To: design team
Subject: kick-off, camera quadcopter with propeller guards

Our model shops sell many first aircraft, and most come back with a broken propeller or a dead motor. We want a small ready-built quadcopter with a camera and guards that beginners can fly outdoors and repair themselves from our spares rack. Plan for 60,000 a year.

**Size and mass**
- No more than 380 x 380 mm with guards on, and 60 mm high
- No more than 150 g ready to fly, with camera, guards and battery

**Power and flight**
- It uses the pack that we already stock with its charger: one lithium-polymer cell, 3.7 V, 700 mAh, 25 x 42 x 8 mm, 19 g, with a polarised plug of two 2 mm bullet contacts for 15 A. Old packs swell by a tenth in thickness. The customer changes it without tools.
- 9 minutes of flight, at an average draw of 16 W
- Rotor speed of 5,700 rpm at full throttle on 3.7 V, to keep the noise down

**Camera**
- 1280 x 720 video at 20 frames a second, live to a phone and onto a microSD card
- Set by hand from level to at least 25 degrees down, and it stays there in flight

**Knocks and weather**
- A hard landing on one corner: 15 N upward, with no lasting damage
- Flying into a flat wall at 1 m/s must not bring a blade against it
- Used outdoors at 0 to 40 °C, from damp ground

**Repair**
- The customer replaces a propeller, a guard or a motor with one small cross-head screwdriver and no soldering.

**Cost**
- No more than 18 dollars to build, without transmitter and charger. At that price every extra part and every minute of assembly shows.

Materials, processes and suppliers are open. Please bring a layout with its numbers, and say plainly where a target isn't safe.

---

**What 16 W allows**

The stocked cell holds 0.7 Ah x 3.7 V = 2.6 Wh. Nine minutes at 16 W takes 2.4 Wh, so power decides the layout.

The ideal power to hover falls as the propellers grow. Four 155 mm propellers sweep 0.0755 m². At 134 g each lifts 0.33 N, the air moves down at 2.7 m/s, and the ideal power is 1.31 N x 2.7 m/s = 3.5 W. I assume 60% for the propeller, 50% for a small motor and 85% for gears and bushes. That makes 3.5 / 0.255 = 14 W, plus 2 W for the camera, flight board and lights. At the permitted 150 g the same sum gives 18 W, so the real mass limit is nearer 135 g.

**Why the rotors are geared**

The cheapest drive puts a 55 mm propeller straight on each motor. At 150 g its ideal power is 4.2 x 155 / 55 = 12 W, or about 39 W from the cell. That is out.

A 155 mm propeller needs an estimated 3 mN m at 4,500 rpm to hover. An 8.5 x 20 mm coreless brushed motor gives 1.3 mN m at 36,000 rpm, so it needs a reduction. Twelve teeth driving 76 at module 0.3 give 6.33:1 on 13.2 mm centres:

- torque at the rotor: 1.3 x 6.33 x 0.85 = 7 mN m, against 3 in hover
- speed: 36,000 / 6.33 = 5,684 rpm
- thrust at that speed: (5,700 / 4,500)² = 1.6 times the weight

Brushless motors would last longer, but each needs a three-phase controller. The cost aim rules them out.

**Propeller size and rotor spacing**

The rotor axes stand 170 mm apart, which leaves 15 mm between neighbouring propellers. The 380 mm limit would admit propellers of about 176 mm and save some 12% of hover power. The largest moulding would grow by 21 mm each way and each arm by about 15 mm, with more mass and more leverage on landing. As 155 mm already works out at no more than 16 W, I stay there.

**One shell holds every axis**

The upper shell is a single ABS moulding with 1 mm walls. It carries the arms, gear rings, bearing towers and motor sockets. Separate arms would put a joint where bending is greatest and add screws. With socket and tower in one moulding, one tool sets the gears' centre distance.

Each motor stands shaft up in a socket under the arm's tip. A pod closes over it from below and is also the foot, so there is no separate landing gear. A landing load of 15 N acts 62 mm from the brace's inner screw: 0.93 N m. Over roughly 9 mm of depth, that puts about 100 N of compression in the shell and as much tension in the brace under it. The brace is polycarbonate, tough and clear enough for the arm light to shine through. Its strut hooks into the pod, so arm, strut and pod close a triangle. Ribs lead the pull from the brace's screws into the shell.

**The rotor's running gear**

The rotor shaft is hardened 420 stainless steel, 1.96 mm thick, in two oiled sintered bronze bushes of 2 mm bore. Eight ball bearings would run more freely, but lift is only 0.33 N a rotor in hover and the bushes cost less. The shaft's head carries the lift through a washer into the lower bush.

Two flats, 1.3 mm apart, drive both gear and propeller. A cross screw holds the propeller, so one screw changes it. The gear is moulded acetal and the pinion hobbed brass. In a stall the tooth load is 3 mN m / 1.8 mm = 1.7 N.

**Guards that cost little power**

Full rings would protect the blades all round. Closing each 107-degree arc into a circle adds 364 mm of nylon rim, about 2.1 g, or 8.4 g for four. The draw then rises to about 17 W, so the arcs cover the outer corners only. The open blade tips can cut a hand or hurt an eye, so a label under the camera's case warns people to keep hands and faces away until the blades stand still. It is in sight when the owner turns the aircraft over to change the battery. The box and the instructions must carry the same warning; neither is drawn up yet. Warnings stop no blade, so this hazard stays open: would you take full rings at the higher draw and shorter flight?

A flat wall meets the rim 5.8 mm before the blade tips. Each guard is one PA6 moulding that snaps over the gear ring with three hooks, so it comes off by hand once its propeller is off.

**A pack that swells**

The pocket is 26 mm wide and 9.1 mm high at its tightest, for a cell that may reach 8.8 mm. A tongue in its floor carries a 1.4 mm lip behind the cell, and foam in the roof keeps the cell down behind the lip. The tongue is 10 mm wide and 1.2 mm thick at its root. About 2 N from a fingertip lowers it, at some 18 to 20 MPa in the ABS. The last 10 mm of the cell stand free to be pinched.

**Camera under the belly**

The camera has its own case, stuck under the belly with 1.5 mm foam tape that damps shaking. The lens head turns on two trunnions. An O-ring on each, squeezed from 1.5 to 1.25 mm, holds the setting, which saves a servo. Fingers on the head stop it at 0 and 30 degrees.

**Processes at 60,000 a year**

Every structural plastic piece is injection moulded. Notches open at the parting lines, and most pieces need no slides; the lower frame's pocket and the propeller's cross hole do. Pads are die cut. Shafts are cold headed and ground. Motors, cell, plugs, lens, sensor, warning label and screws are bought.

**Boards and leads**

The flight board hangs on four silicone dampers. Each motor lead rises in a duct on the pod, runs inside the arm and ends in a locking plug for 6.5 A; a stalled motor takes 5.8 A. The battery plug bears 15 A against 10.5 A at full throttle and 14 A for the moment of a stall. The light plugs fit no motor socket.

**Order of assembly, and repair**

1. Canopy, windows and bushes go into the shell.
2. Shafts come up from below, and gears are pressed on from above.
3. Motors with their pinions follow, then pods, flight board and braces.
4. The lower frame closes the body, and the camera, with the warning label on its case, is stuck on.
5. Guards, propellers and battery come last. Pips under blades and braces show which propeller belongs where.

To change a motor, the owner takes out four frame screws, two brace screws and one pod screw, pulls plugs, and draws the motor out of its press fit. The new motor comes with its pinion pressed on.

**Check against the brief**

- Volume of 60,000: not shown. The processes suit it, but mould cavities, cycle times and suppliers' capacity are to be worked out.
- Size: met, 337 x 337 mm over the guards and about 54 mm high, within 380 x 380 x 60 mm.
- Mass: met, 134 g of the permitted 150 g.
- Stock pack, changed without tools: met. A swollen one clears the pocket by 0.3 mm but squeezes the roof's foam from 3 mm to little over 1 mm, so how easily it slides is to be tested.
- Average draw: 15.7 W (4.24 A x 3.7 V), on assumed efficiencies; to be tested. If it exceeds 16 W, mass must come off or the propellers must grow.
- Flight time: to be tested. Nine minutes at 16 W takes 93% of a fresh cell, so an aged or cold one will fall short. The stocked pack holds no more: may the nine minutes apply to fresh, warm ones only?
- Rotor speed: 5,684 rpm at the motor's rated point; to be tested. The propeller needs about 3 x 1.6 = 4.8 of the 7 mN m available and would run faster, so the flight board reads the motors' speed from their back EMF and caps full throttle at 5,700 rpm.
- Video: the sensor, Wi-Fi processor and card are chosen for it; frame rate and live link to be tested.
- Camera angle: met, 0 to 30 degrees where 25 are asked. Its hold in flight is to be tested.
- One-corner landing: to be tested. I estimate that an arm yields at 20 to 27 N.
- Wall at 1 m/s: to be tested. The guards must absorb 0.07 J within 5.8 mm.
- Outdoor use: to be tested. Pods drain and the rotor shafts are stainless, but the gears run open to grit and grass, and the boards have no coating against damp in the model yet. For 0 to 40 °C, the press fits, the gears' play and the motors' heat are still to be calculated.
- Repair: met for the steps and the plugs, with no soldering. Whether one driver fits the 1.2, 1.4 and 1.7 mm screws, and whether a motor leaves its press fit by hand, is to be tested.
- Cost: not costed. A priced parts list with assembly times must be set against the 18 dollars before release. Brushed motors, bronze bushes, the one-piece shell and the hand-set camera serve it.

Some weak spots remain. The guards fend off walls, not twigs from above, and their slim spokes give when pushed up or down; what push brings them against a blade must be worked out, and the spokes thickened if it is too little. At full tilt the lens ring is only 2 mm off the ground, so the camera should be level for landing on grass. The battery plug is the only hard disconnect and lies between the rear propellers, so the transmitter gets a stop button at which the flight board cuts all four motors. The aircraft isn't to be sold with a transmitter that lacks it, because running blades can hurt someone.

design.py (build123d, millimetres) builds the pieces and their assembly, and ends with product, the parts list, where each made piece names the folder of its shop programs. Its other words: bodies: what moves as one, the first standing still; joins: how the copies of a body hold; joints: a tree, each at 0 in the pose drawn; after: joints that move first; holds_by: the pair that keeps a setting, or hand, or load; stops: copies that meet at the end of a range; couples: gears, screws, belts and cables; cables: drawn only; order: each copy with the way it comes from, and how far; show: about six seconds of the product at work; comes_out: pulls right out; limbs: a latch, tab or flap that bends as part of its piece; yearly: how many are made in a year; spec: the ratings, loads, sizes and flows of such a product; drives: what moves each axis; balances: it walks, flies, swims or balances. Part 1 of 2:

FILE: design.py
import functools
import math

from build123d import *


# The nose points to -y. Plan outlines are lists of corners (x, y, radius), anticlockwise.
WALL, CLEAR_WALL = 1.0, 1.2  # in ABS, and in the clear PC pieces
DRAFT = 1.0

# Rotor drive
ROTOR = 85  # the rotor axes stand at (+-ROTOR, +-ROTOR)
KINK = 25  # the line from motor to rotor, against x
MODULE, PINION_TEETH, GEAR_TEETH, PRESSURE = 0.3, 12, 76, 20  # tooth counts
SHIFT, PINION_BACKLASH, GEAR_BACKLASH = 0.3, 0.04, 0.08  # the profile shift is plus on the pinion and minus on the gear
CENTRES = MODULE * (PINION_TEETH + GEAR_TEETH) / 2
MOTOR = (ROTOR - CENTRES * math.cos(math.radians(KINK)), ROTOR - CENTRES * math.sin(math.radians(KINK)))
MOTOR_D, MOTOR_L, MOTOR_SHAFT_D, MOTOR_SHAFT_L = 8.5, 20, 1, 4.8  # 8520 coreless motor
RING_IN, RING_OUT, RING_TOP = 12.1, 13.3, 35.8
SPIDER_TOP, SPIDER_W, SPIDER_AT = 33, 3.4, (-60, 60, 180)
TOWER_D, TOWER_BOTTOM, TOWER_BORE = 7.4, 24, 3.8
BUSH_D, BUSH_BORE, BUSH_L = 5.3, 2, 2.5
FLUTES, FLUTE_D, FLUTE_DEPTH = 16, 0.9, 0.15  # the bush's straight knurl
BITE = 0.03  # a light press, 0.6% of hoop strain in the tower; gear and thrust washer keep the bushes on their shoulders
BUSH_SEAT = BUSH_D - BITE
SLEEVE_D, SLEEVE_BOTTOM, MOTOR_SEAT, PINION_POCKET = 10.4, 26, 2, 5.2  # the motor's socket
MOTOR_GRIP, GEAR_GRIP = 0.06, 0.03  # interference that centres the motor in its seat and the gear on its shaft; ribs and flats carry the torque
GEAR_Z, GEAR_FACE, GEAR_RIM = 33.4, 2, 9.9
GEAR_HUB_D, GEAR_HUB_TOP, GEAR_SPOKES, GEAR_SPOKE_W = 4.6, 40.7, 6, 1.2  # the hub ends just under the propeller's, which stops a gear that rides up
PINION_L, PINION_LEAD = 3.7, 0.15
PINION_BORE, PINION_LAND, PINION_PILOT = 0.98, 1.1, 1.05  # a short land grips the motor's shaft, and the bore below only guides it
SHAFT_D, SHAFT_TOP, SHAFT_EDGE = 1.96, 45.5, 0.3  # ground 0.04 under the bushes' bore
SHAFT_HEAD_D, SHAFT_HEAD_H = 3.6, 0.8
FLATS, FLATS_Z = 1.3, 35.5  # two flats clock gear and propeller to the cross hole, and the gear stops on their ends
WASHER_T, END_PLAY = 0.3, 0.3  # ISO 7089 M2 under the lower bush
SHAFT_Z = TOWER_BOTTOM - WASHER_T - END_PLAY
CROSS_Z, CROSS_D, CROSS_SEAT = 43.4, 1.25, 2.7  # the screw through hub and shaft, which cuts its thread in both walls of the hub

# Propeller: rows of radius, leading edge, trailing edge, height on the blade's axis, blade angle, thickness
HUB_D, HUB_Z, HUB_TOP, HUB_BORE = 6.8, 41, 47.4, 2
HUB_RECESS_D, HUB_RECESS = 3.6, 0.3  # room for the gate's scar on the gear's hub
CAP_D, CAP_Z, CAP_SEAT, CAP_BORE = 9.8, 47.1, 45.6, 5.6
BLADE = [(2.2, 1.9, -1.9, 44.2, 18, 1.6), (6, 3, -3.9, 44.4, 21, 1.6), (10, 4.3, -6.6, 44.6, 22, 1.4), (15, 5.4, -9.9, 44.8, 21, 1.3),
         (20, 5.8, -11.8, 45, 20, 1.2), (25, 5.7, -11.5, 45.1, 19, 1.2), (32, 5.4, -10.3, 45.3, 17, 1.2), (42, 4.8, -8.6, 45.5, 14, 1.1),
         (54, 4.2, -6.6, 45.7, 12, 1.1), (66, 3.5, -4.7, 46, 10, 1.1), (77.5, 2.8, -2.9, 46.3, 8, 1)]
BLADE_EDGE, CAMBER = 0.7, 0.03  # edges thick enough to fill
PIPS, PIP_D, PIP_H = {1: 1, -1: 2}, 1.6, 0.3  # under blades and braces: one where the rotor turns anticlockwise, two where clockwise

# Guard: the horn's rows are angle from the middle, lower edge, upper edge, width
GUARD_AT, GUARD_R, GUARD_SPOKES_AT = 45, 82.5, 31
COLLAR_IN, COLLAR_OUT = RING_OUT + 0.1, RING_OUT + 1.3
COLLAR_BOTTOM, COLLAR_ARC = 30.2, 214
FLANGE_IN, FLANGE_ARC, FLANGE_T = 11, 146, 1.2
FLANGE_RELIEF = 0.5  # over the gear, which rises by its end play in flight, and up to the propeller's hub after a knock
HOOKS_AT, HOOK_W = (-58, 0, 58), 3.5
HOOK_BARB, HOOK_PLAY = 0.8, 0.25  # the barbs rise as the collar spreads, and need this play under the ring to drop in
LUG_H, LUG_LEAD = 0.9, 0.75  # the ring's lugs, and the ramp of 45 degrees that draws the spread flange in behind them
SPOKE = [(13.1, -4.6), (16.4, -2, 5), (79, -1.8, 5), (81.7, -5.5), (82.3, -5.5)]
SPOKE_Z, SPOKE_T = (34, 38), (2.8, 2)  # height and thickness, at the collar and at the rim
HORN = [(35, 36.6, 39.4, 2), (38, 36.6, 39.6, 2), (41, 36.6, 40.4, 1.9), (44, 36.9, 41.7, 1.8), (47, 38.2, 43.4, 1.7), (49.5, 40.8, 45.1, 1.6),
        (51.5, 44.2, 46.9, 1.5), (53.3, 48.2, 49.6, 1.4)]
BALL_AT, BALL_Z, BALL_D = 53.5, 49, 2.8

# Pod: its x points from the motor to the rotor
POD_R, POD_WALL, POD_DRAFT, POD_ROUND = 6.5, 1.1, 0.6, 2.6
DUCT_W, DUCT_OUT, DUCT_BOTTOM = 5.2, 10.4, 7.5
FOOT_Z, FOOT_NECK, FOOT_PLAY = (14, 21.5), 1.3, 0.1  # the strut's foot stands in a slot of the duct
FOOT_HEAD, FOOT_T, FOOT_AT = 2.4, 1.1, 9.05  # and its T-head lies behind the duct's wall
TONGUE_OUT, TONGUE_TOP, TONGUE_T, POD_SCREW_AT = 16, 31, 1.5, 12.8
RIB_L, RIB_GRIP, MOTOR_PLAY, VENT_D = 6, 0.09, 0.2, 3.6

# Upper shell
RIM, RIM_TIP, RIM_FALL = 36, 32, (22, 58)  # the rim falls from RIM to RIM_TIP between these two x
PINION_Z = RIM_TIP + MOTOR_SHAFT_L - PINION_L  # pressed flush with the shaft's end, against a flat anvil
HOOK_Z = RIM_TIP - HOOK_PLAY  # the guards' catches, under the rings
EDGE_R = 1.2
ARM = [(33, 35, 60), (59.4, 72.3, 26), (84, 72.3, 0), (84, 88, 0), (76.5, 93.5, 0), (66, 80.4, 11), (61, 78.2, 0), (58.4, 78.8, 0)]
NOSE, ARMPIT = (0, -53, 10), (13.5, -40.5, 1.5)
SIDE, WAIST, TAIL = 21.8, 18.5, 38.5
FRONT = [ARMPIT, *[(x, -y, r) for x, y, r in reversed(ARM)], (SIDE, -15.5, 8), (SIDE, -3.4), (16, -3.4), (10, -10)]
REAR = [(WAIST, -12), (WAIST, 9.4), (20.2, 9.4), (22.6, 19.8), *ARM, (11.2, TAIL)]
CREASE = [(49.5, 58), (100, 58), (100, 100), (69.5, 100)]  # outboard of this line the arm steps down to the ring
CROWN_X = (0, 7, 14, 21, 30, 45, 65, 100)  # crowns are rows of y and the heights at these x
FRONT_CROWN = [(-105, 43, 42.5, 41.5, 40.6, 39.5, 37.4, 36.3, 36.3), (-75, 43, 42.5, 41.5, 40.6, 39.5, 37.4, 36.3, 36.3),
               (-45, 48.2, 47, 44.1, 41.6, 39.7, 37.4, 36.3, 36.3), (-15, 52, 50.8, 48.2, 44.9, 41.4, 37.6, 36.3, 36.3),
               (15, 48, 47.5, 46, 44, 41.4, 37.6, 36.3, 36.3)]
REAR_CROWN = [(-15, 44, 44, 43.6, 42, 40.2, 37.4, 36.3, 36.3), (15, 44, 44, 43.6, 42, 40.2, 37.4, 36.3, 36.3),
              (45, 42.5, 42.3, 41.7, 40.9, 39.7, 37.4, 36.3, 36.3), (75, 42.5, 42.3, 41.7, 40.9, 39.6, 37.4, 36.3, 36.3),
              (105, 42.5, 42.3, 41.7, 40.9, 39.6, 37.4, 36.3, 36.3)]
PLATE = [(4, -35), (9.5, -20.5, 10), (19.6, -12.5, 7), (21.2, -1.8), (12.1, 6.5), (11, 13.4), (2.4, -6.8)]
PLATE_X = (0, 8, 16, 24)
PLATE_CROWN = [(-36, 48.2, 46.4, 43.8, 40.5), (-19, 53.2, 51.7, 49.2, 46.4), (-2, 52.9, 52, 50.3, 48.3), (15, 49.3, 48.3, 46.5, 44.5)]
SHOULDER = [(17.6, 9), (20.6, 9), (23.2, 19, 6), (23.2, 30.5), (12.5, 38), (6.6, 38), (18, 18)]
SHOULDER_X, SHOULDER_SOLID = (0, 10, 19, 26), 14  # ahead of this y the shoulder is too narrow to hollow
SHOULDER_CROWN = [(6, 45, 45, 43.8, 41), (18, 47, 46.8, 46, 43.3), (30, 46, 45.6, 44.8, 43.2), (42, 44.8, 44.2, 43.2, 42.2)]
FIN, FIN_TOP = [(6, 37.7), (9.4, 37.7), (6.3, 46, 0.6)], [(37, 44.9, 44.5), (46, 46.5, 46.1)]
KEEL_T, KEEL_END = 1.1, 28.2  # ribs inside the arms; where the outer one ends, along the window's axis
ROOT_RIB_END, TIE_END = (11.9, 28.7), (24, 19.5)
MOTOR_LEAD_D = 0.8  # 26 AWG

# Canopy: facets through rows of y and the heights at CANOPY_X
CANOPY_X = (0, 7, 13, 21)
CANOPY_ROOF = [(-9, 52.7, 51.2, 49, 45.4), (8, 51, 49.3, 47.4, 43.8), (20, 49.6, 47.8, 46.2, 43.8), (39, 46, 44.4, 43.2, 41)]
CANOPY = [(2.3, -6.7), (11.1, 13.9), (12.2, 6.6), (19.6, -0.15), (19.6, 8.85), (17.5, 8.85), (17.95, 18), (6.9, 37.2), (5, 37.2), (4, 38.2)]
PANEL = [(7, 8.8), (10.6, 16), (14.5, 17), (16.2, 18.5), (7, 34.6), (5.4, 34.6), (6.4, 26.2), (3.3, 23.7)]
RIDGES = [[(0.4, -4), (1.6, 9), (0.5, 19)], [(0.5, 20.5), (1.4, 24), (0.4, 35)]]
FEATHERS = [[(1.7, -3), (2.7, -3), (5, 5), (5, 14), (4, 14), (2.9, 9)], [(2.2, 25), (3.4, 25.6), (4.8, 28), (4, 36), (3, 36)]]
RELIEF = 0.5
CANOPY_SCREWS, CANOPY_SEAT, CANOPY_PAD = (2, 17), 44.5, 2.1

# Arm window, along its own x
WINDOW_AT, WINDOW_TURN, WINDOW_TILT = (28.3, 41.4, 40), 49.5, 8.5
WINDOW = [(-0.2, 0), (2.8, -2.2), (2.8, -4.6), (26, -1.4, 1.2), (26, 1.4, 1.2), (2.8, 4.6), (2.8, 2.2)]
WINDOW_FLANGE = [(-0.8, -1.5, 0.5), (2.2, -5.3, 0.5), (26.8, -2, 1.2), (26.8, 2, 1.2), (2.2, 5.3, 0.5), (-0.8, 1.5, 0.5)]
WINDOW_POCKET = [(4.2, -3), (19, -0.9), (19, 0.9), (4.2, 3)]
WINDOW_SEAT, WINDOW_PROUD = 1.4, 0.1
CHEVRON, CHEVRONS_AT, CHEVRON_H = [(0, 0), (2.4, -2.2), (3.9, -2.2), (1.5, 0), (3.9, 2.2), (2.4, 2.2)], (4.2, 8.2, 12.2), 0.25

# Brace and light board
FLOOR, BRACE_FLOOR = RIM_TIP - WALL, RIM_TIP - CLEAR_WALL  # undersides of the lower frame and the braces
BRACE_ROOT = [(16.3, 42.4), (29.7, 30.9)]
BRACE_KNEE, BRACE_NECK = (33.1, 35.9), (56.2, 68.6)
FORK_W, FORK_END, FORK_SLOT = DUCT_W + 2.8, 7.6, 17.4  # the fork straddles the pod's duct
BRACE_SCREWS = ((-3.8, 0), (35.5, -0.5))  # along and across the window's axis; the outer one stands at the strut's root
STRUT = [(-21.8, FLOOR + 0.5), (-DUCT_OUT - 1.4, FOOT_Z[0]), *((-DUCT_OUT - FOOT_PLAY, z) for z in FOOT_Z), (-11.9, FOOT_Z[1]), (-12.5, 20.8),
         (-FORK_SLOT, FLOOR + 0.5)]
STRUT_T = 2
LIGHT_L, LIGHT_W, LIGHT_T, LIGHT_BACK, LIGHT_PADS = 22, 5, 0.8, 2.6, (4.6, 1.1)

# Lower frame
FRAME_RIM = [(13.3, -40.2, 1.5), (16.1, -42.3), (29.5, -30.8), (21.5, -15.5, 8), (21.5, -3), (19.6, 0.5), (19.6, 9), (22.4, 19.8), (29.5, 30.8),
             (16.1, 42.3), (11.2, 38.3)]
FRAME_FLOOR = [(11.6, -37.6, 1.5), (16.7, -41.3), (28.4, -31.3), (19.6, -16, 8), (19.2, -3), (18.4, 0.5), (18.4, 9), (20.8, 20.2), (28.4, 31.3),
               (16.7, 41.3), (11.6, 37.2)]
FRAME_NOSE = ((0, -52.6, 10), (0, -47.5, 10))
FRAME_SCREW, FRAME_WELL = (18.6, 26), 3.6
ARM_GATE = (-3, 6)  # the opening to each arm for its ribs and leads, across the window's axis
CELL = (25, 42, 8)  # 802540 pouch with its protection strip
POCKET_W, POCKET_DRAFT, CEILING_RISE = 26, 0.5, 1.5  # at its front it takes a cell that has swollen by a tenth
POCKET_FRONT, BELLY, FINGER_ROOM = -19, 20.5, 10  # the cell's end stands out of the pocket, to be pinched
POCKET_MOUTH = POCKET_FRONT + CELL[1] - FINGER_ROOM
LATCH_W, LATCH_SLIT, LATCH_ROOT, LATCH_END = 10, 1, 5, 30  # a tongue of the pocket's floor with a lip behind the cell
LIP_Y, LIP_H, LATCH_OPEN = POCKET_FRONT + CELL[1] + 0.8, 1.4, 5.3  # it is pressed down by LATCH_OPEN degrees
BED = BELLY + WALL + (LIP_Y - POCKET_FRONT) * math.tan(math.radians(POCKET_DRAFT))  # the cell lies at this height
CELL_PAD, CELL_PAD_T = (14, 9, 34, 1), 3  # foam that keeps the cell down behind the lip: width, front, back, corner; thickness
LEAD_Y, LEAD_W, LEAD_Z = 3.5, 4.4, 33.4  # notch for the camera's lead

# Flight board, hung with its parts down
BOARD_W, BOARD_L, BOARD_T, BOARD_Z = 33, 44, 1, 37
BOARD_POST, BOARD_HOLE = (12.6, 8), 3.6
EYELET_D, EYELET_WALL, EYELET_L, EYELET_HEAD = 2.5, 0.25, 2, 4  # DIN 7340 A; the screw clamps it, and it limits the damper's squeeze
DAMPER_D, DAMPER_LIP = 4.6, 0.65
EYELET_Z = BOARD_Z + (BOARD_T - EYELET_L) / 2
MOTOR_SOCKET_X, LIGHT_SOCKET_X = 6.7, 14.4
PITCH, SOCKET_L, SOCKET_H, PLUG_OUT, PLUG_GRIP = 1.25, 5.5, 3.5, 1.2, 0.03  # Molex PicoBlade 53048 and 51021
LOCK_PITCH, LOCK_W, LOCK_L, LOCK_H, LOCK_DEPTH, LOCK_SETBACK = 2, 8, 7.7, 2, 5, 0.4  # Molex Pico-Lock 205338 and 205341, for the motors
BATTERY_PADS, CAMERA_PADS = (15, 19.6), (-14.5, -17.3, -20.1)  # along y, between the motors' sockets
AERIAL_PAD, BAROMETER = (14, 3.5), (0, -8.2)
FOAM, FOAM_T = (7, -3.5, 3.5, 1), 5  # its dry face lies on the barometer: width, front, back, corner; thickness
RED_W, RED_H, RED_L, RED_PITCH, RED_Z = 8, 4, 12, 3, 39  # the battery's socket, without its keys
RED_Y, RED_PLUG_W, RED_PLUG_L = TAIL - WALL - 0.2, 6, 8.5  # the socket lies behind the tail's wall, which only the plug passes

# Camera
PAD_W, PAD_T, PAD_NOTCH = 23, 1.5, LATCH_W + 2 * LATCH_SLIT + 1  # foam tape over the whole belly, clear of the latch
SPRUE_Y, SPRUE_ROOM = -5, 5  # its hole for the scars of both sprues
CASE_W, CASE_FRONT, CASE_BACK, CASE_R = 27, -36, 22, 3
CASE_BOTTOM, CASE_SEAM = 6, 12.3
CASE_TOP, CASE_SILL = BELLY - PAD_T, CASE_BOTTOM + WALL + 0.1  # the sill lies under the lens
PIVOT_Y, PIVOT_Z, TILT = -32, 15, 30
PORT_X, PORT_W = 10.2, 1.3  # an air hole at the seam on each side of the lens
CASE_SCREW_X, CASE_SCREW_Y = 9.7, (-31.5, 18)
LABEL, LABEL_T = (20, -26, 14, 2), 0.1  # the blade warning under the case, between its screws: width, front, back, corner; thickness
HEAD_D, HEAD_W, SNOUT_D, SNOUT_L = 9.6, 10.6, 9.3, 11.5
LENS_THREAD, LENS_PITCH, LENS_TAPPED, LENS_THREAD_L = 7, 0.35, 7, 6  # M7 x 0.35 lens mount
FOCUS = 0.5  # and then locked with lacquer
LENS_BORE, LENS_FLOOR, GLUE = LENS_THREAD - LENS_PITCH, 0.9, 0.12  # GLUE: the play of glued seats
SENSOR_W, SENSOR_T, SENSOR_AT, SENSOR_WINDOW, SENSOR_POCKET = 6.5, 1.2, 2, 5.2, 1
TRUNNION_D, TRUNNION_L, SHOULDER_L = 3, 2.4, 0.9
O_RING, CORD, SQUEEZED = 5, 1.5, 1.25  # O-rings 5 x 1.5, fitted dry on shoulders of the trunnions, keep the tilt
CHEEK, CHEEK_T, CHEEK_BACK, CHEEK_LEAD = HEAD_W / 2 + SQUEEZED, 1.1, PIVOT_Y + 5, 0.35
TAIL_L, TAIL_W, TAIL_T = 6.8, 1.6, 3  # the head's two stop fingers, between which the sensor's strip passes
TAIL_TOP = (CASE_TOP - WALL - PIVOT_Z - TAIL_L * math.sin(math.radians(TILT))) / math.cos(math.radians(TILT))
LENS_RING_D, LENS_SLEEVE_D, LENS_SLEEVE_FROM, LENS_FACE = 14, 11.4, 8, 14.3
CAM_T, CAM_FRONT, CAM_BACK = 1, -24.6, CASE_BACK - 0.2
CARD_MOUTH = CASE_BACK - 0.8  # the card stands out of the case by its push stroke
STRIP_MOUTH = -18.8  # of the sensor's connector, Hirose FH12-24S, under the board
CAM_OUTLINE = [(12, CAM_FRONT, 1), (12, 15, 1), (7.9, 15, 1), (7.9, CAM_BACK, 0.5)]
CAM_HOLE, CAM_SOCKET = (9.8, 10), (-12.8, -0.4)
CARD_SOCKET = (13.8, 15.9, 1.7)  # Hirose DM3AT
WIFI = (1.3, -7.2)  # the radio module
CARD, CARD_OUT, CARD_LIFT = (11, 15, 0.8), 1.6, 0.6  # microSD, of even thickness, and its place in the socket

# Tapping screws: diameter, length
SMALL, LARGE, CROSS = (1.4, 5), (1.7, 6), (1.2, 6)
PILOT, CLEAR, BOSS = {SMALL: 1.1, LARGE: 1.35, CROSS: 1}, {SMALL: 1.7, LARGE: 2}, {SMALL: 3, LARGE: 3.6}

UP = (Align.CENTER, Align.CENTER, Align.MIN)
DOWN = (Align.CENTER, Align.CENTER, Align.MAX)
SIDES = [(1, 1), (-1, 1), (-1, -1), (1, -1)]
NAMES = ["rear left", "rear right", "front right", "front left"]
BLADES_AT = dict(zip(SIDES, (102, -29, 54, -31)))


def slope(degrees):
    return math.tan(math.radians(degrees))


def polar(r, degrees, at=(0, 0)):
    return at[0] + r * math.cos(math.radians(degrees)), at[1] + r * math.sin(math.radians(degrees))


def turned(degrees, sx, sy):
    """An angle of the rear left arm, as it lies on another arm."""
    x, y = polar(1, degrees)
    return math.degrees(math.atan2(sy * y, sx * x))


def flipped(corners, sx=-1, sy=1):
    return [(sx * x, sy * y, *rest) for x, y, *rest in corners][::sx * sy]


def both(half):
    return [*half, *flipped(half)]


def four(x, y):
    return [(sx * x, sy * y) for sx, sy in SIDES]


def patch(x0, x1, y0, y1, r=0):
    return [(x0, y0, r), (x1, y0, r), (x1, y1, r), (x0, y1, r)]


def oblong(w, y0, y1, r=0):
    return patch(-w / 2, w / 2, y0, y1, r)


def along_arm(s, across=0):
    return polar(across, WINDOW_TURN + 90, polar(s, WINDOW_TURN, WINDOW_AT))


def from_motor(inboard, across=0):
    return polar(across, KINK + 90, polar(-inboard, KINK, MOTOR))


def at_motor(sx, sy, z=0):
    """The frame of a pod: on the motor's axis, x toward the rotor."""
    return Pos(sx * MOTOR[0], sy * MOTOR[1], z) * Rot(0, 0, turned(KINK, sx, sy))


def toward(a, b):
    """The frame at a whose x points to b."""
    return Pos(*a) * Rot(0, 0, math.degrees(math.atan2(b[1] - a[1], b[0] - a[0])))


def at_rotor(sx, sy, degrees=0, z=0):
    return Pos(sx * ROTOR, sy * ROTOR, z) * Rot(0, 0, degrees)


def at_window(sx, sy):
    x, y, z = WINDOW_AT
    return Pos(sx * x, sy * y, z) * Rot(0, sx * WINDOW_TILT, 0) * Rot(0, 0, turned(WINDOW_TURN, sx, sy))


def outline(corners, z=0, inset=0):
    """A closed wire of lines and corner arcs at height z, moved inward by inset."""
    points = [Vector(c[0], c[1], z) for c in corners]
    turns = []
    for k, corner in enumerate(corners):
        a, b = (points[k] - points[k - 1]).normalized(), (points[(k + 1) % len(points)] - points[k]).normalized()
        left = math.copysign(1, a.cross(b).Z)
        half = math.acos(max(-1, min(1, a.dot(b)))) / 2
        inward = Vector(-a.Y - b.Y, a.X + b.X).normalized()
        tip = points[k] + inward * (inset / math.cos(half))
        r = max(corner[2] - left * inset, 0.15) if any(corner[2:]) else 0
        turns.append((tip - a * r * math.tan(half), tip + inward * left * r * (1 / math.cos(half) - 1), tip + b * r * math.tan(half), r))
    edges = []
    for k, (start, middle, end, r) in enumerate(turns):
        edges.append(Edge.make_line(turns[k - 1][2], start))
        if r:
            edges.append(Edge.make_three_point_arc(start, middle, end))
    return Wire(edges)


def drafted(corners, z0, z1, inset=0, draft=DRAFT):
    """A prism that has the outline at z0 and narrows toward z1."""
    return Solid.make_loft([outline(corners, z0, inset), outline(corners, z1, inset + abs(z1 - z0) * slope(draft))], ruled=True)


def prism(corners, z0, z1, inset=0):
    return Solid.extrude(Face(outline(corners, z0, inset)), (0, 0, z1 - z0))


def post(x, y, d, z0, z1, draft=0.6):
    """A round boss that is d across at z0 and grows toward z1."""
    plane, height = Plane((x, y, z0), x_dir=(1, 0, 0), z_dir=(0, 0, z1 - z0)), abs(z1 - z0)
    return Solid.make_cone(d / 2, d / 2 + height * slope(draft), height, plane) if draft else Solid.make_cylinder(d / 2, height, plane)


def hole(x, y, d, z0, z1):
    return post(x, y, d, z0, z1, 0)


def sector(points, arc=360, middle=180):
    """A profile of (radius, z) turned through arc about z."""
    return Solid.revolve(Face(Wire.make_polygon([(r, 0, z) for r, z in points])), arc, Axis.Z).rotate(Axis.Z, middle - arc / 2)


def web(points, thick, at=0, draft=0):
    """A rib of profile (x, z) that is thick at height at, and thinner by its draft below."""
    sides = [Wire.make_polygon([(x, side * (thick / 2 + (z - at) * slope(draft)), z) for x, z in points]) for side in (-1, 1)]
    return Solid.make_loft(sides, ruled=True)


def crown(xs, rows, drop=0, facets=False):
    """All that lies under a surface lofted through rows of heights, the same on both sides."""
    wires = []
    for y, *heights in rows:
        half = [Vector(x, y, z - drop) for x, z in zip(xs, heights)]
        top = [Vector(-p.X, y, p.Z) for p in half[:0:-1]] + half
        foot = [top[-1], Vector(xs[-1], y, 20), Vector(-xs[-1], y, 20), top[0]]
        ridge = [Edge.make_line(a, b) for a, b in zip(top, top[1:])] if facets else [Edge.make_spline(top, parameters=[p.X for p in top])]
        wires.append(Wire([*ridge, *(Edge.make_line(a, b) for a, b in zip(foot, foot[1:]))]))
    return Solid.make_loft(wires, ruled=facets)


def under_rim(lift=0):
    """All that lies under the shell's rim."""
    half = [(130, -20), (130, RIM_TIP + lift), (RIM_FALL[1], RIM_TIP + lift), (RIM_FALL[0], RIM + lift)]
    return web(both(half), 260)


# ---------------------------------------------------------------- airframe

def wing(front, depth):
    """The nose with the front arms, or the waist with the rear arms; depth: how far under the skin."""
    foot = FLOOR - depth
    with BuildPart() as part:
        add(drafted([NOSE, *both(FRONT)] if front else both(REAR), foot, 56, depth - (RIM - 1 - foot) * slope(DRAFT)))
        add(crown(CROWN_X, FRONT_CROWN if front else REAR_CROWN, depth * 1.06), mode=Mode.INTERSECT)
        if not depth:
            top = max((f for f in part.faces() if f.bounding_box().min.Z > RIM_TIP), key=lambda f: f.area)
            middles = [(edge, abs(edge.center().X), abs(edge.center().Y)) for edge in top.edges()]
            fillet([edge for edge, x, y in middles if math.dist((x, y), (ROTOR, ROTOR)) > RING_IN and (y > 20 or front and x > 20)], EDGE_R)
    return part.part


@functools.cache
def hull(depth):
    """The shell's outer body, or what lies depth under its skin."""
    foot = RIM - 2 - depth
    with BuildPart() as part:
        add([wing(True, depth), wing(False, depth)])
        add([prism(flipped(CREASE, sx, sy), RING_TOP - depth, 47, -depth) for sx, sy in SIDES], mode=Mode.SUBTRACT)
        add(drafted(both(PLATE), foot, 56, depth) & crown(PLATE_X, PLATE_CROWN, depth * 1.06))
        for side in (SHOULDER, flipped(SHOULDER)):
            shoulder = drafted(side, foot, 49, depth, 0.6) & crown(SHOULDER_X, SHOULDER_CROWN, depth * 1.06)
            add(shoulder - drafted(oblong(60, 0, SHOULDER_SOLID), 50, 20) if depth else shoulder)
    return part.part


def gear_ring():
    """The ring at an arm's tip with its spider, bearing tower and the plate over the motor: about the rotor, the motor on -x."""
    with BuildPart() as part:
        add(hole(-CENTRES, 0, 2 * POD_R, RIM_TIP, SPIDER_TOP) & hole(0, 0, RING_IN + RING_OUT, 20, 40))
        add(sector([(RING_IN - 0.07, RIM_TIP), (RING_OUT, RIM_TIP), (RING_OUT - 0.04, RING_TOP), (RING_IN, RING_TOP)]))
        for angle in SPIDER_AT:
            add(prism(patch(2, RING_IN + 0.4, -SPIDER_W / 2, SPIDER_W / 2), RIM_TIP, SPIDER_TOP).rotate(Axis.Z, angle))
        # webs under the spokes take a knock on the propeller; the third ends at the pod
        long, short = [(9, RIM_TIP - 3), (RING_IN + 0.4, RIM_TIP)], [(CENTRES - POD_R - 0.3, RIM_TIP)]
        for angle, edge in zip(SPIDER_AT, (long, long, short)):
            profile = [(3, RIM_TIP + 0.2), (3, TOWER_BOTTOM + 2.8), *edge, (edge[-1][0], RIM_TIP + 0.2)]
            add(web(profile, 1.3, RIM_TIP, 1.5).rotate(Axis.Z, angle))
        add(post(0, 0, TOWER_D, TOWER_BOTTOM, SPIDER_TOP, 1.5))
        add([hole(0, 0, BUSH_SEAT, TOWER_BOTTOM, TOWER_BOTTOM + BUSH_L), hole(0, 0, BUSH_SEAT, SPIDER_TOP - BUSH_L, SPIDER_TOP),
             post(0, 0, TOWER_BORE, SPIDER_TOP, TOWER_BOTTOM, DRAFT)], mode=Mode.SUBTRACT)
        add([post(0, 0, BUSH_SEAT, TOWER_BOTTOM + 0.6, TOWER_BOTTOM, 12), post(0, 0, BUSH_SEAT, SPIDER_TOP - 0.6, SPIDER_TOP, 12)],
            mode=Mode.SUBTRACT)  # lead-ins
    return part.part


def window_opening(sx, sy):
    return Solid.extrude(at_window(sx, sy) * Face(outline(WINDOW, -WINDOW_SEAT, -0.1)), (0, 0, 4))


def socket_notch(grow=0):
    """In the tail, for the battery's plug."""
    return drafted(oblong(RED_PLUG_W + 0.9, TAIL - 2, TAIL + 1), RIM - 1, RED_Z + RED_H / 2 + 0.2 + grow, -grow, 2.5)


POD_BOSS, (ROOT_BOSS, STRUT_BOSS) = from_motor(POD_SCREW_AT), (along_arm(*at) for at in BRACE_SCREWS)


def arm_ribs(sx, sy):
    """On a landing the brace is the arm's tie: these ribs lead its pull from both bosses into the shell"""
    root, over_well, top = RIM_TIP + LIGHT_T + 0.1, RIM + 1, 54
    runs = [(POD_BOSS, STRUT_BOSS, [(0, RIM_TIP), (1, RIM_TIP)]), (STRUT_BOSS, along_arm(KEEL_END), [(0, RIM_TIP), (1, RIM_TIP)]),
            (ROOT_BOSS, FRAME_SCREW, [(0, root), (0.45, root), (0.75, over_well), (1, over_well)]),
            (ROOT_BOSS, ROOT_RIB_END, [(0, root), (0.35, root), (1, RIM + 4)]), (FRAME_SCREW, TIE_END, [(0, over_well), (1, over_well)])]
    ribs = []
    for a, b, edge in runs:
        length, place = math.dist(a, b), toward(*flipped([a], sx, sy), *flipped([b], sx, sy))
        ribs.append(place * web([*((share * length, z) for share, z in edge), (length, top), (0, top)], KEEL_T, RIM_TIP, 0.5))
    # two stubs wedge the motor's leads against the keel, clear of the bosses' faces
    middle, gap = math.dist(POD_BOSS, STRUT_BOSS) / 2, KEEL_T / 2 + MOTOR_LEAD_D + 0.25
    stub = patch(middle - KEEL_T / 2, middle + KEEL_T / 2, gap, 5)
    place = toward(*flipped([POD_BOSS], sx, sy), *flipped([STRUT_BOSS], sx, sy))
    return ribs + [place * drafted(side, RIM_TIP + 0.7, 38, draft=-6) for side in (stub, flipped(stub, 1, -1))]


def make_upper_shell():
    # bosses: place, screw, lower end, depth of the pilot hole
    bosses = [(xy, screw, z, depth) for place, screw, z, depth in (
        (FRAME_SCREW, LARGE, RIM, 5.6), (BOARD_POST, LARGE, EYELET_Z + EYELET_L, 4.3), (POD_BOSS, SMALL, TONGUE_TOP, 4),
        (ROOT_BOSS, LARGE, RIM_TIP + LIGHT_T, 6), (STRUT_BOSS, SMALL, RIM_TIP, 4.3)) for xy in four(*place)]
    with BuildPart() as part:
        add(hull(0))
        for fin in (FIN, flipped(FIN)):
            add(drafted(fin, RIM - 1, 48, draft=0.6) & crown((0, 12), FIN_TOP, facets=True))
        add(hull(WALL), mode=Mode.SUBTRACT)
        add(under_rim(), mode=Mode.SUBTRACT)
        add([hole(x, y, RING_IN + RING_OUT, 20, 40) for x, y in four(ROTOR, ROTOR)], mode=Mode.SUBTRACT)
        add([at_rotor(*s, turned(KINK, *s)) * gear_ring() for s in SIDES])
        # lugs that key the guards
        inner, outer, foot, top = RING_IN + 0.1, RING_OUT - 0.1, RING_TOP - 0.2, RING_TOP + LUG_H
        lug = sector([(inner, foot), (outer, foot), (outer, top), (inner + LUG_LEAD, top), (inner, top - LUG_LEAD)],
                     math.degrees((HOOK_W - 0.4) / RING_OUT), 0)
        add([at_rotor(*s, turned(GUARD_AT, *s) + angle) * lug for s in SIDES for angle in HOOKS_AT])
        # motor sockets, open to the arm's ceiling: a drafted lead, and a straight seat that centres the can
        seat = (MOTOR_D - MOTOR_GRIP) / 2
        socket = sector([(0, SLEEVE_BOTTOM), (seat + 0.07, SLEEVE_BOTTOM), (seat, RIM_TIP - MOTOR_SEAT), (seat, RIM_TIP), (seat - 0.15, RING_TOP),
                         (0, RING_TOP)])
        for sx, sy in SIDES:
            x, y = sx * MOTOR[0], sy * MOTOR[1]
            sleeve = post(x, y, SLEEVE_D, SLEEVE_BOTTOM, RING_TOP - 0.5, 1.4) - at_motor(sx, sy) * socket
            add(sleeve - hole(sx * ROTOR, sy * ROTOR, RING_IN + RING_OUT, RIM_TIP + 0.5, 40))
        add([post(x, y, PINION_POCKET, 30, 38) for x, y in four(*MOTOR)], mode=Mode.SUBTRACT)
        # window seats
        add([Solid.extrude(at_window(*s) * Face(outline(WINDOW_FLANGE, -WINDOW_SEAT, -0.1)), (0, 0, 0.8)) for s in SIDES])
        add([window_opening(*s) for s in SIDES], mode=Mode.SUBTRACT)
        # screw bosses with their ribs, and the canopy's seats
        posts = [post(x, y, BOSS[screw], z, 55, DRAFT) for (x, y), screw, z, _ in bosses]
        add(Part() + [*posts, *(rib for s in SIDES for rib in arm_ribs(*s))] & hull(WALL / 2))
        add([post(x, y, PILOT[screw] - 0.1, z + depth, z, DRAFT) for (x, y), screw, z, depth in bosses], mode=Mode.SUBTRACT)
        add([hole(0, y, BOSS[LARGE] + 1.4, CANOPY_SEAT - CANOPY_PAD, CANOPY_SEAT) for y in CANOPY_SCREWS])
        add([hole(0, y, CLEAR[LARGE], 40, 46) for y in CANOPY_SCREWS], mode=Mode.SUBTRACT)
        # the battery socket lies under a rib between two others, whose feet take the plug's push, as the tail's wall takes its pull
        side, end = RED_W / 2 + 0.1, RED_Y - RED_L - 0.1
        cradle = [(side - 1.2, end - 1.1), (side + 1.1, end - 1.1), (side + 1.1, TAIL), (side, TAIL), (side, end), (side - 1.2, end)]
        roof = drafted(oblong(KEEL_T, end + 1, RED_Y - 1.5), RED_Z + RED_H / 2 + 0.05, 45, draft=-DRAFT)
        add(Part() + [roof, *(drafted(rib, RED_Z - 1.5, 45, draft=-DRAFT) for rib in (cradle, flipped(cradle)))] & hull(WALL / 2))
        add(socket_notch(), mode=Mode.SUBTRACT)
    return part.part


def canopy_room(depth):
    """What lies under the canopy, depth below its skin."""
    between_flaps = drafted(oblong(2 * (CANOPY[3][0] - depth), -8.8, 38.8), RIM - 1, 56, -0.03, 0.6)
    return between_flaps & crown(CANOPY_X, CANOPY_ROOF, depth * 1.08, facets=True)


def make_canopy():
    with BuildPart() as part:
        add(drafted(both(CANOPY), RIM + 0.1, 56, draft=0.6) & crown(CANOPY_X, CANOPY_ROOF, facets=True))
        raised = crown(CANOPY_X, CANOPY_ROOF, -RELIEF, facets=True)
        add([prism(relief, 42, 56) & raised for relief in (PANEL, flipped(PANEL), *FEATHERS, *map(flipped, FEATHERS), *map(both, RIDGES))])
        add(canopy_room(WALL), mode=Mode.SUBTRACT)
        add([post(0, y, BOSS[LARGE], CANOPY_SEAT, 54) & canopy_room(WALL / 2) for y in CANOPY_SCREWS])
        add([hole(0, y, PILOT[LARGE], CANOPY_SEAT, CANOPY_SEAT + 4.4) for y in CANOPY_SCREWS], mode=Mode.SUBTRACT)
    return part.part


def tray(depth):
    """The lower frame's body, or what lies depth inside it."""
    ends = [outline([FRAME_NOSE[1], *both(FRAME_FLOOR)], FLOOR, depth * 1.15), outline([FRAME_NOSE[0], *both(FRAME_RIM)], RIM, depth * 1.15)]
    body = Solid.make_loft(ends, ruled=True)
    return body & prism(oblong(80, -60, 60), FLOOR + depth, RIM + 1) if depth else body


def ceiling(y):
    return FLOOR + (y - POCKET_FRONT) * slope(CEILING_RISE)


def pocket(reach=TAIL + 2):
    """The battery's room, which widens toward the rear by the draft of its slide."""
    def end(y):
        grow = (y - POCKET_FRONT) * slope(POCKET_DRAFT)
        half, floor = POCKET_W / 2 + grow, BED - grow
        return Plane.XZ.offset(-y) * outline([(-half, floor, 1.2), (half, floor, 1.2), (half, ceiling(y)), (-half, ceiling(y))])
    return Solid.make_loft([end(POCKET_FRONT), end(reach)], ruled=True)


def latch_lane(reach=POCKET_FRONT - 3):
    """The room over the latch, which widens from its lip to a vent in the pocket's front wall."""
    def end(y):
        grow = (LIP_Y - y) * slope(POCKET_DRAFT)
        return Plane.XZ.offset(-y) * outline(oblong(LATCH_W + 2 * LATCH_SLIT + 1 + 2 * grow, BED - grow, BED + 4 + grow))
    return Solid.make_loft([end(reach), end(LIP_Y)], ruled=True)


def latch():
    """The tongue with its lip, a ramp for the cell's nose, and a tab for the thumb."""
    tab, start = BELLY + 1.2, LATCH_ROOT - 3
    profile = [(start, BELLY), (LATCH_END, BELLY), (LATCH_END, tab - 0.1), (LIP_Y + 4, tab), (LIP_Y + 0.8, BED + LIP_H), (LIP_Y, BED + LIP_H),
               (LIP_Y, BED + 0.2), (start, BED + 0.2)]
    return web(profile, LATCH_W).rotate(Axis.Z, 90)


def arm_gates(grow=0):
    gate = [along_arm(s, across) for s, across in ((-11, ARM_GATE[0]), (-5, ARM_GATE[0]), (-5, ARM_GATE[1]), (-11, ARM_GATE[1]))]
    return [drafted(flipped(gate, *s), RIM + 1, FLOOR + WALL + 0.5 - grow, -grow, 4) for s in SIDES]


def make_lower_frame():
    with BuildPart() as box:
        add(drafted(oblong(POCKET_W + 2 * WALL + 0.9, POCKET_FRONT - WALL - 0.2, POCKET_MOUTH), FLOOR + 0.5, BELLY))
        fillet(box.edges().group_by(Axis.Z)[0].filter_by(Axis.Y), 2.2)
    ends = (POCKET_FRONT - WALL, TAIL + 4)
    deck = web([*((y, FLOOR + 0.7) for y in ends), *((y, ceiling(y) + WALL + 0.1) for y in ends[::-1])], POCKET_W + 2 * WALL + 1.1)
    with BuildPart() as part:
        add([tray(0), box.part])
        add(tray(WALL), mode=Mode.SUBTRACT)
        add(arm_gates(), mode=Mode.SUBTRACT)
        add(deck.rotate(Axis.Z, 90) & tray(WALL / 2))
        add(pocket(), mode=Mode.SUBTRACT)
        add(prism(oblong(LATCH_W + 2 * LATCH_SLIT, LATCH_ROOT, POCKET_MOUTH + 1), BELLY - 1, BED + 1), mode=Mode.SUBTRACT)
        add(latch())
        add(latch_lane(), mode=Mode.SUBTRACT)
        add(under_rim(), mode=Mode.INTERSECT)
        # screw wells with collars that locate the shell's bosses
        for x, y in four(*FRAME_SCREW):
            add(post(x, y, FRAME_WELL + 2 * WALL + 0.2, RIM + 0.8, FLOOR + 0.5))
            add([post(x, y, FRAME_WELL, RIM - 1.2, FLOOR - 1), hole(x, y, CLEAR[LARGE], FLOOR, RIM), post(x, y, BOSS[LARGE] + 0.2, RIM, RIM + 1, 8)],
                mode=Mode.SUBTRACT)
        add(post(0, RED_Y - RED_L / 2, 2.4, RED_Z - RED_H / 2, ceiling(RED_Y) + 0.3))  # props the battery socket
        add(drafted(patch(-25, -15, LEAD_Y - LEAD_W / 2, LEAD_Y + LEAD_W / 2), RIM + 1, LEAD_Z - 0.8, draft=4), mode=Mode.SUBTRACT)
    return part.part


def brace_plan(beyond=0, prongs=True):
    """beyond: how far the sides run on past the root."""
    fork = [from_motor(t, across) for t, across in ((13.5, -FORK_W / 2), (FORK_END, -FORK_W / 2), (FORK_END, FORK_W / 2), (15, FORK_W / 2))]
    root = [Vector(p) + (Vector(p) - Vector(q)).normalized() * beyond for p, q in zip(BRACE_ROOT, (fork[-1], BRACE_KNEE))]
    return [*((p.X, p.Y) for p in root), BRACE_KNEE, BRACE_NECK, *(fork if prongs else fork[::3])]


def make_brace(hand=1):
    with BuildPart() as part:
        add(drafted(brace_plan(), RIM, BRACE_FLOOR, -0.25, 3))
        add(drafted(brace_plan(3, False), RIM, RIM_TIP, CLEAR_WALL - 0.25, 3), mode=Mode.SUBTRACT)  # the channel, open at both ends
        add(under_rim(), mode=Mode.INTERSECT)
        add(at_motor(1, 1) * prism(patch(-FORK_SLOT, 0, -DUCT_W / 2 - 0.15, DUCT_W / 2 + 0.15), 28, 36), mode=Mode.SUBTRACT)
        add(at_motor(1, 1) * web(STRUT, STRUT_T, FLOOR, DRAFT))
        neck, head = FOOT_NECK / 2, FOOT_HEAD / 2
        foot = [(-DUCT_OUT - 0.6, -neck), (-FOOT_AT, -neck), (-FOOT_AT, -head), (FOOT_T - FOOT_AT, -head)]
        add(at_motor(1, 1) * drafted([*foot, *flipped(foot, 1, -1)], FOOT_Z[1], FOOT_Z[0], draft=0.5))
        # the light board's nest: four ribs and an end stop with sloping faces
        side, tip = LIGHT_W / 2 + 0.03, LIGHT_L - LIGHT_BACK + 0.03
        ribs = [patch(x, x + 3, side, side + 1.5) for x in (1.5, 11)]
        nest = [*ribs, *(flipped(rib, 1, -1) for rib in ribs), patch(tip, tip + 1.5, -1.5, 1.5)]
        add([light_place(1, 1) * drafted(rib, -0.1, LIGHT_T, draft=14) for rib in nest])
        add([hole(*at, CLEAR[screw], 28, 34) for at, screw in ((ROOT_BOSS, LARGE), (STRUT_BOSS, SMALL))], mode=Mode.SUBTRACT)
        add([post(*along_arm(22 + 3 * k), PIP_D, BRACE_FLOOR - PIP_H, BRACE_FLOOR + 0.1, 10) for k in range(PIPS[hand])])
        if hand < 0:
            mirror(about=Plane.YZ, mode=Mode.REPLACE)
    return part.part


def make_window():
    with BuildPart() as part:
        add(prism(WINDOW_FLANGE, -WINDOW_SEAT - CLEAR_WALL, -WINDOW_SEAT))
        add(drafted(WINDOW, -WINDOW_SEAT, WINDOW_PROUD, draft=WINDOW_TILT + 0.5))
        with BuildSketch(Plane.XY.offset(WINDOW_PROUD)):
            with Locations([(x, 0) for x in CHEVRONS_AT]):
                Polygon(*CHEVRON, align=None)
        extrude(amount=CHEVRON_H)
        add(drafted(WINDOW_POCKET, -WINDOW_SEAT - CLEAR_WALL, WINDOW_PROUD - CLEAR_WALL, draft=5), mode=Mode.SUBTRACT)
    return part.part


def pod_body(depth):
    with BuildPart() as part:
        add(post(0, 0, 2 * (POD_R - depth), RIM_TIP, depth, -POD_DRAFT))
        fillet(part.edges().sort_by(Axis.Z)[0], POD_ROUND - depth)
        add(drafted(patch(-DUCT_OUT, 0, -DUCT_W / 2, DUCT_W / 2), RIM_TIP, DUCT_BOTTOM + depth, depth, POD_DRAFT))
    return part.part


def foot_way():
    """For the strut's foot, which slides in from below: the slot for its neck, and the opening in the duct's floor for its head."""
    neck, head = (FOOT_NECK + FOOT_PLAY) / 2, (FOOT_HEAD + FOOT_PLAY) / 2
    return [drafted(patch(-DUCT_OUT - 1, 0.5 - FOOT_AT, -neck, neck), FOOT_Z[1] + FOOT_PLAY / 2, DUCT_BOTTOM - 1, draft=-0.5),
            drafted(patch(-FOOT_AT, FOOT_T + 0.3 - FOOT_AT, -head, head), DUCT_BOTTOM + POD_WALL + 0.05, DUCT_BOTTOM - 1, draft=-8)]


def make_pod():
    with BuildPart() as part:
        add(pod_body(0))
        add(prism(patch(-TONGUE_OUT, -DUCT_OUT + 0.5, -DUCT_W / 2 + 0.05, DUCT_W / 2 - 0.05), TONGUE_TOP - TONGUE_T, TONGUE_TOP))
        add(pod_body(POD_WALL), mode=Mode.SUBTRACT)
        add([hole(-POD_SCREW_AT, 0, CLEAR[SMALL], 28, 34), *foot_way()], mode=Mode.SUBTRACT)
        add(hole(0, 0, VENT_D, -1, 2), mode=Mode.SUBTRACT)  # lets air past the motor and up the duct, and water out
        # three crush ribs grip the motor's can against its torque, and their steps keep it from sinking
        foot, can, wall = RIM_TIP - MOTOR_L - MOTOR_PLAY, (MOTOR_D - RIB_GRIP) / 2, POD_R - 0.8
        rib = web([(2.8, 0.6), (4.6, 0.9), (wall, 2.4), (wall, foot + RIB_L + 2.5), (can, foot + RIB_L), (can, foot), (3, foot)],
                  POD_WALL, foot + RIB_L / 2, -0.5)
        add([rib.rotate(Axis.Z, angle) for angle in (-100, 0, 100)])
    return part.part


def rim_section(degrees, low, high, width):
    """A barrel-shaped section of the guard's rim."""
    def at(dr, z):
        return Vector(*polar(GUARD_R + dr, degrees), z)
    flat, middle = width / 2 - 0.25, (low + high) / 2
    return Wire([Edge.make_line(at(-flat, low), at(flat, low)), Edge.make_three_point_arc(at(flat, low), at(width / 2, middle), at(flat, high)),
                 Edge.make_line(at(flat, high), at(-flat, high)), Edge.make_three_point_arc(at(-flat, high), at(-width / 2, middle), at(-flat, low))])


def make_guard():
    (inner, outer), (root, end), top = SPOKE_Z, SPOKE_T, RING_TOP + FLANGE_T
    with BuildPart() as part:
        add(Solid.revolve(Face(rim_section(-HORN[0][0], *HORN[0][1:])), 2 * HORN[0][0], Axis.Z))
        under, over = ([(COLLAR_IN + 0.3, inner + side * root / 2), (COLLAR_OUT + 1, inner + side * root / 2), (GUARD_R + 1, outer + side * end / 2)]
                       for side in (-1, 1))
        rise = sector(under + over[::-1], 90, 0)
        spoke = prism([*SPOKE, *flipped(SPOKE, 1, -1)], 30, 42) & rise
        for side in (1, -1):
            add(Solid.make_loft([rim_section(side * angle, *row) for angle, *row in HORN]))
            with Locations((*polar(GUARD_R, side * BALL_AT), BALL_Z)):
                Sphere(BALL_D / 2)
            add(spoke.rotate(Axis.Z, side * GUARD_SPOKES_AT))
        add(sector([(COLLAR_IN + 0.05, COLLAR_BOTTOM), (COLLAR_OUT - 0.15, COLLAR_BOTTOM), (COLLAR_OUT, inner), (COLLAR_OUT - 0.1, RING_TOP),
                    (COLLAR_IN - 0.02, RING_TOP)], COLLAR_ARC, 0))
        # the flange lies on the ring out to the collar's ends, where it bears when the rim is lifted; its middle reaches over the gear
        seat, relief = RING_IN + 0.1, RING_TOP + FLANGE_RELIEF
        add(sector([(seat, RING_TOP), (COLLAR_OUT - 0.1, RING_TOP), (COLLAR_OUT - 0.2, top - 0.3), (COLLAR_OUT - 0.5, top), (seat, top)],
                   COLLAR_ARC, 0))
        add(sector([(FLANGE_IN, relief), (RING_IN - 0.2, relief), (seat, RING_TOP), (seat, top), (FLANGE_IN, top)], FLANGE_ARC, 0))
        # snap hooks below windows: a lead-in of 36 degrees, and a flat catch under the ring
        heel, tip = COLLAR_IN + 0.3, RING_OUT - HOOK_BARB
        barb = [(heel, COLLAR_BOTTOM), (heel, HOOK_Z), (tip, HOOK_Z), (tip, HOOK_Z - 0.3), (COLLAR_IN, COLLAR_BOTTOM)]
        add([sector(barb, math.degrees((HOOK_W - 0.8) / RING_OUT), angle) for angle in HOOKS_AT])
        window = [(RING_IN, RING_TOP - 0.5), (COLLAR_IN, RING_TOP - 0.5), (COLLAR_IN + 0.06, top + 1), (RING_IN, top + 1)]
        add([sector(window, math.degrees(HOOK_W / RING_OUT), angle) for angle in HOOKS_AT], mode=Mode.SUBTRACT)
    return part.part

# ---------------------------------------------------------------- rotor drive

def tooth_outline(teeth, shift, backlash):
    """Involute spur teeth, the first on +x."""
    pitch, alpha = MODULE * teeth / 2, math.radians(PRESSURE)
    base, tip, root = pitch * math.cos(alpha), pitch + MODULE * (1 + shift), pitch - MODULE * (1.25 - shift)
    thickness = MODULE * (math.pi / 2 + 2 * shift * math.tan(alpha)) - backlash

    def half(r):
        a = math.acos(min(1, base / r))
        return math.degrees(thickness / (2 * pitch) + math.tan(alpha) - alpha - math.tan(a) + a)

    start, edges = max(base, root), []
    for k in range(teeth):
        at = 360 * k / teeth
        flanks = [[polar(r, at + side * half(r)) for r in (start, (start + tip) / 2, tip)] for side in (-1, 1)]
        feet = [polar(root, angle) for angle in (at - half(start), at + half(start), at + 360 / teeth - half(start))]
        edges += [Edge.make_three_point_arc(*flanks[0]), Edge.make_line(flanks[0][2], flanks[1][2]), Edge.make_three_point_arc(*flanks[1][::-1]),
                  Edge.make_line(*feet[1:])]
        if start > root:
            edges += [Edge.make_line(feet[0], flanks[0][0]), Edge.make_line(flanks[1][0], feet[1])]
    return Face(Wire(edges))


def flatted(d, flats, z0, z1):
    """A round with two flats, which face along y."""
    return hole(0, 0, d, z0, z1) & prism(oblong(2 * d, -flats / 2, flats / 2), z0, z1)


def make_main_gear():
    top = GEAR_Z + GEAR_FACE
    with BuildPart() as part:
        extrude(Pos(0, 0, GEAR_Z) * tooth_outline(GEAR_TEETH, -SHIFT, GEAR_BACKLASH), GEAR_FACE, dir=(0, 0, 1))
        add(post(0, 0, 2 * GEAR_RIM, GEAR_Z, top), mode=Mode.SUBTRACT)
        add(post(0, 0, GEAR_HUB_D, GEAR_HUB_TOP, GEAR_Z))
        add(hole(0, 0, 2 * BUSH_BORE, SPIDER_TOP + 0.05, GEAR_Z))  # lies on the upper bush until the rotor lifts
        spoke = web([(2, GEAR_Z), (GEAR_RIM + 0.3, GEAR_Z), (GEAR_RIM + 0.3, top - 0.3), (5, top - 0.3), (2, top + 2)], GEAR_SPOKE_W, GEAR_Z, -DRAFT)
        with PolarLocations(0, GEAR_SPOKES):
            add(spoke)
        bore = SHAFT_D - GEAR_GRIP
        add([hole(0, 0, bore, 30, FLATS_Z), flatted(bore, FLATS, FLATS_Z, HUB_Z), post(0, 0, bore, SPIDER_TOP + 0.35, SPIDER_TOP, 30)],
            mode=Mode.SUBTRACT)
    return part.part


def make_pinion():
    with BuildPart() as part:
        extrude(tooth_outline(PINION_TEETH, SHIFT, PINION_BACKLASH), PINION_L, dir=(0, 0, 1))
        add([hole(0, 0, PINION_BORE, 0, PINION_L), hole(0, 0, PINION_PILOT, 0, PINION_L - PINION_LAND), post(0, 0, PINION_PILOT, PINION_LEAD, 0, 45)],
            mode=Mode.SUBTRACT)
    return part.part


def make_rotor_shaft():
    with BuildPart() as part:
        Cylinder(SHAFT_HEAD_D / 2, SHAFT_HEAD_H, align=DOWN)
        fillet(part.edges().sort_by(Axis.Z)[0], SHAFT_EDGE)
        Cylinder(SHAFT_D / 2, SHAFT_TOP - SHAFT_Z, align=UP)
        chamfer(part.edges().sort_by(Axis.Z)[-1], SHAFT_EDGE)
        flat = patch(-SHAFT_D, SHAFT_D, FLATS / 2, SHAFT_D)
        add([prism(side, FLATS_Z - SHAFT_Z, SHAFT_TOP) for side in (flat, flipped(flat, 1, -1))], mode=Mode.SUBTRACT)
        with Locations(Pos(0, 0, CROSS_Z - SHAFT_Z) * Rot(90, 0, 0)):
            Cylinder(CROSS_D / 2, 2 * SHAFT_D, mode=Mode.SUBTRACT)
    return part.part


def make_bush():
    with BuildPart() as part:
        Cylinder(BUSH_D / 2, BUSH_L, align=UP)
        Cylinder(BUSH_BORE / 2, BUSH_L, align=UP, mode=Mode.SUBTRACT)
        with PolarLocations((BUSH_D + FLUTE_D) / 2 - FLUTE_DEPTH, FLUTES):
            Cylinder(FLUTE_D / 2, BUSH_L, align=UP, mode=Mode.SUBTRACT)
    return part.part


def camber(row, beyond=0):
    """Trailing edge, middle and leading edge of a blade's section."""
    r, lead, trail, z, angle, _ = row
    ends = [Vector(r, y, z + y * slope(angle)) for y in (trail - beyond, lead + beyond)]
    return ends[0], (ends[0] + ends[1]) / 2 + Vector(0, 0, CAMBER * (lead - trail)), ends[1]


def blade():
    wires = []
    for row in BLADE:
        upper, lower = ([p + Vector(0, 0, side * t / 2) for p, t in zip(camber(row), (BLADE_EDGE, row[5], BLADE_EDGE))] for side in (1, -1))
        wires.append(Wire([Edge.make_three_point_arc(*upper), Edge.make_line(upper[2], lower[2]), Edge.make_three_point_arc(*lower[::-1]),
                           Edge.make_line(lower[0], upper[0])]))
    return Solid.make_loft(wires)


def cross_hole(reach=HUB_D):
    """The hole and the head's recess for the propeller's screw, which comes from -y."""
    with BuildPart() as part:
        with Locations(Pos(0, -CROSS_SEAT, CROSS_Z) * Rot(90, 0, 0)):
            Cylinder(CROSS[0] + 0.05, reach, align=UP)
            Cylinder(PILOT[CROSS] / 2, HUB_D, align=DOWN)
    return part.part


def make_propeller(hand=1):
    """hand 1 turns anticlockwise seen from above, -1 clockwise."""
    with BuildPart() as part:
        add([blade(), blade().rotate(Axis.Z, 180)])
        spigot = (CAP_BORE - GLUE) / 2
        add(sector([(0, HUB_Z), (HUB_D / 2 - 0.6, HUB_Z), (HUB_D / 2 - 0.1, HUB_Z + 1), (HUB_D / 2, CROSS_Z), (HUB_D / 2 - 0.03, CAP_SEAT),
                    (spigot, CAP_SEAT), (spigot - 0.02, HUB_TOP - 0.3), (spigot - 0.3, HUB_TOP), (0, HUB_TOP)]).rotate(Axis.Z, 45))
        # the hub stands clear of the gear's, so that the screw alone sets its height
        add([flatted(HUB_BORE, FLATS + HUB_BORE - SHAFT_D, HUB_Z, HUB_TOP), post(0, 0, FLATS, HUB_Z + 0.6, HUB_Z, 45), cross_hole()],
            mode=Mode.SUBTRACT)
        add(post(0, 0, HUB_RECESS_D, HUB_Z + HUB_RECESS, HUB_Z), mode=Mode.SUBTRACT)
        for row in BLADE[3:3 + PIPS[hand]]:
            at = camber(row)[1]
            add([post(side * at.X, side * at.Y, PIP_D, at.Z - row[5] / 2 - 1.5 * PIP_H, at.Z) for side in (1, -1)])
        if hand < 0:
            mirror(about=Plane.YZ, mode=Mode.REPLACE)
    return part.part


def make_hub_cap():
    with BuildPart() as part:
        with Locations((0, 0, CAP_Z)):
            Sphere(CAP_D / 2)
        split(bisect_by=Plane.XY.offset(CAP_SEAT))
        with BuildPart(mode=Mode.SUBTRACT) as room:
            add(hole(0, 0, CAP_BORE, CAP_SEAT, CAP_Z + 3))
            fillet(room.edges().sort_by(Axis.Z)[-1], 2.4)
    return part.part


# ---------------------------------------------------------------- boards

def make_flight_board():
    with BuildPart() as part:
        with BuildSketch():
            RectangleRounded(BOARD_W, BOARD_L, 1)
            with Locations(four(*BOARD_POST)):
                Circle(BOARD_HOLE / 2, mode=Mode.SUBTRACT)
        extrude(amount=BOARD_T)
    return part.part


LIGHT_OUTLINE = patch(-LIGHT_BACK, LIGHT_L - LIGHT_BACK, -LIGHT_W / 2, LIGHT_W / 2, 1)


def make_light_board():
    with BuildPart() as part:
        with BuildSketch():
            add(Face(outline(LIGHT_OUTLINE)))
            Circle(CLEAR[LARGE] / 2, mode=Mode.SUBTRACT)
        extrude(amount=LIGHT_T)
    return part.part


def make_camera_board():
    with BuildPart() as part:
        with BuildSketch():
            add(Face(outline(both(CAM_OUTLINE))))
            with Locations(both([CAM_HOLE])):
                Circle(CLEAR[SMALL] / 2, mode=Mode.SUBTRACT)
        extrude(amount=CAM_T)
    return part.part


def make_damper():
    """A grommet whose two lips hold the flight board; drawn free, the lips are squeezed to the eyelet's length."""
    with BuildPart() as part:
        with Locations((0, 0, BOARD_T / 2)):
            Cylinder(DAMPER_D / 2, BOARD_T + 2 * DAMPER_LIP)
            Cylinder(DAMPER_D, BOARD_T, mode=Mode.SUBTRACT)
            Cylinder(BOARD_HOLE / 2, BOARD_T)
            Hole(EYELET_D / 2)
    return part.part


def foam_pad(sizes, thickness):
    width, front, back, corner = sizes
    with BuildPart() as part:
        with BuildSketch():
            with Locations((0, (front + back) / 2)):
                RectangleRounded(width, back - front, corner)
        extrude(amount=thickness)
    return part.part


def make_barometer_foam():
    return foam_pad(FOAM, FOAM_T)


def make_battery_pad():
    return foam_pad(CELL_PAD, CELL_PAD_T)


# ---------------------------------------------------------------- camera

def case_body(top, depth):
    """Half of the camera's case from its seam, or what lies depth inside it."""
    with BuildPart() as part:
        add(drafted(oblong(CASE_W, CASE_FRONT, CASE_BACK, CASE_R), CASE_SEAM, CASE_TOP - depth if top else CASE_BOTTOM + depth, depth))
        fillet(part.edges().group_by(Axis.Z)[-1 if top else 0], 1.6 - depth)
    return part.part


def cheeks(z0, z1):
    """The two walls that carry the lens head, from its axis to the case's wall."""
    plan = patch(CHEEK, CHEEK + CHEEK_T, CASE_FRONT + 0.3, CHEEK_BACK)
    return [drafted(side, z0, z1, draft=-0.5) for side in (plan, flipped(plan))]
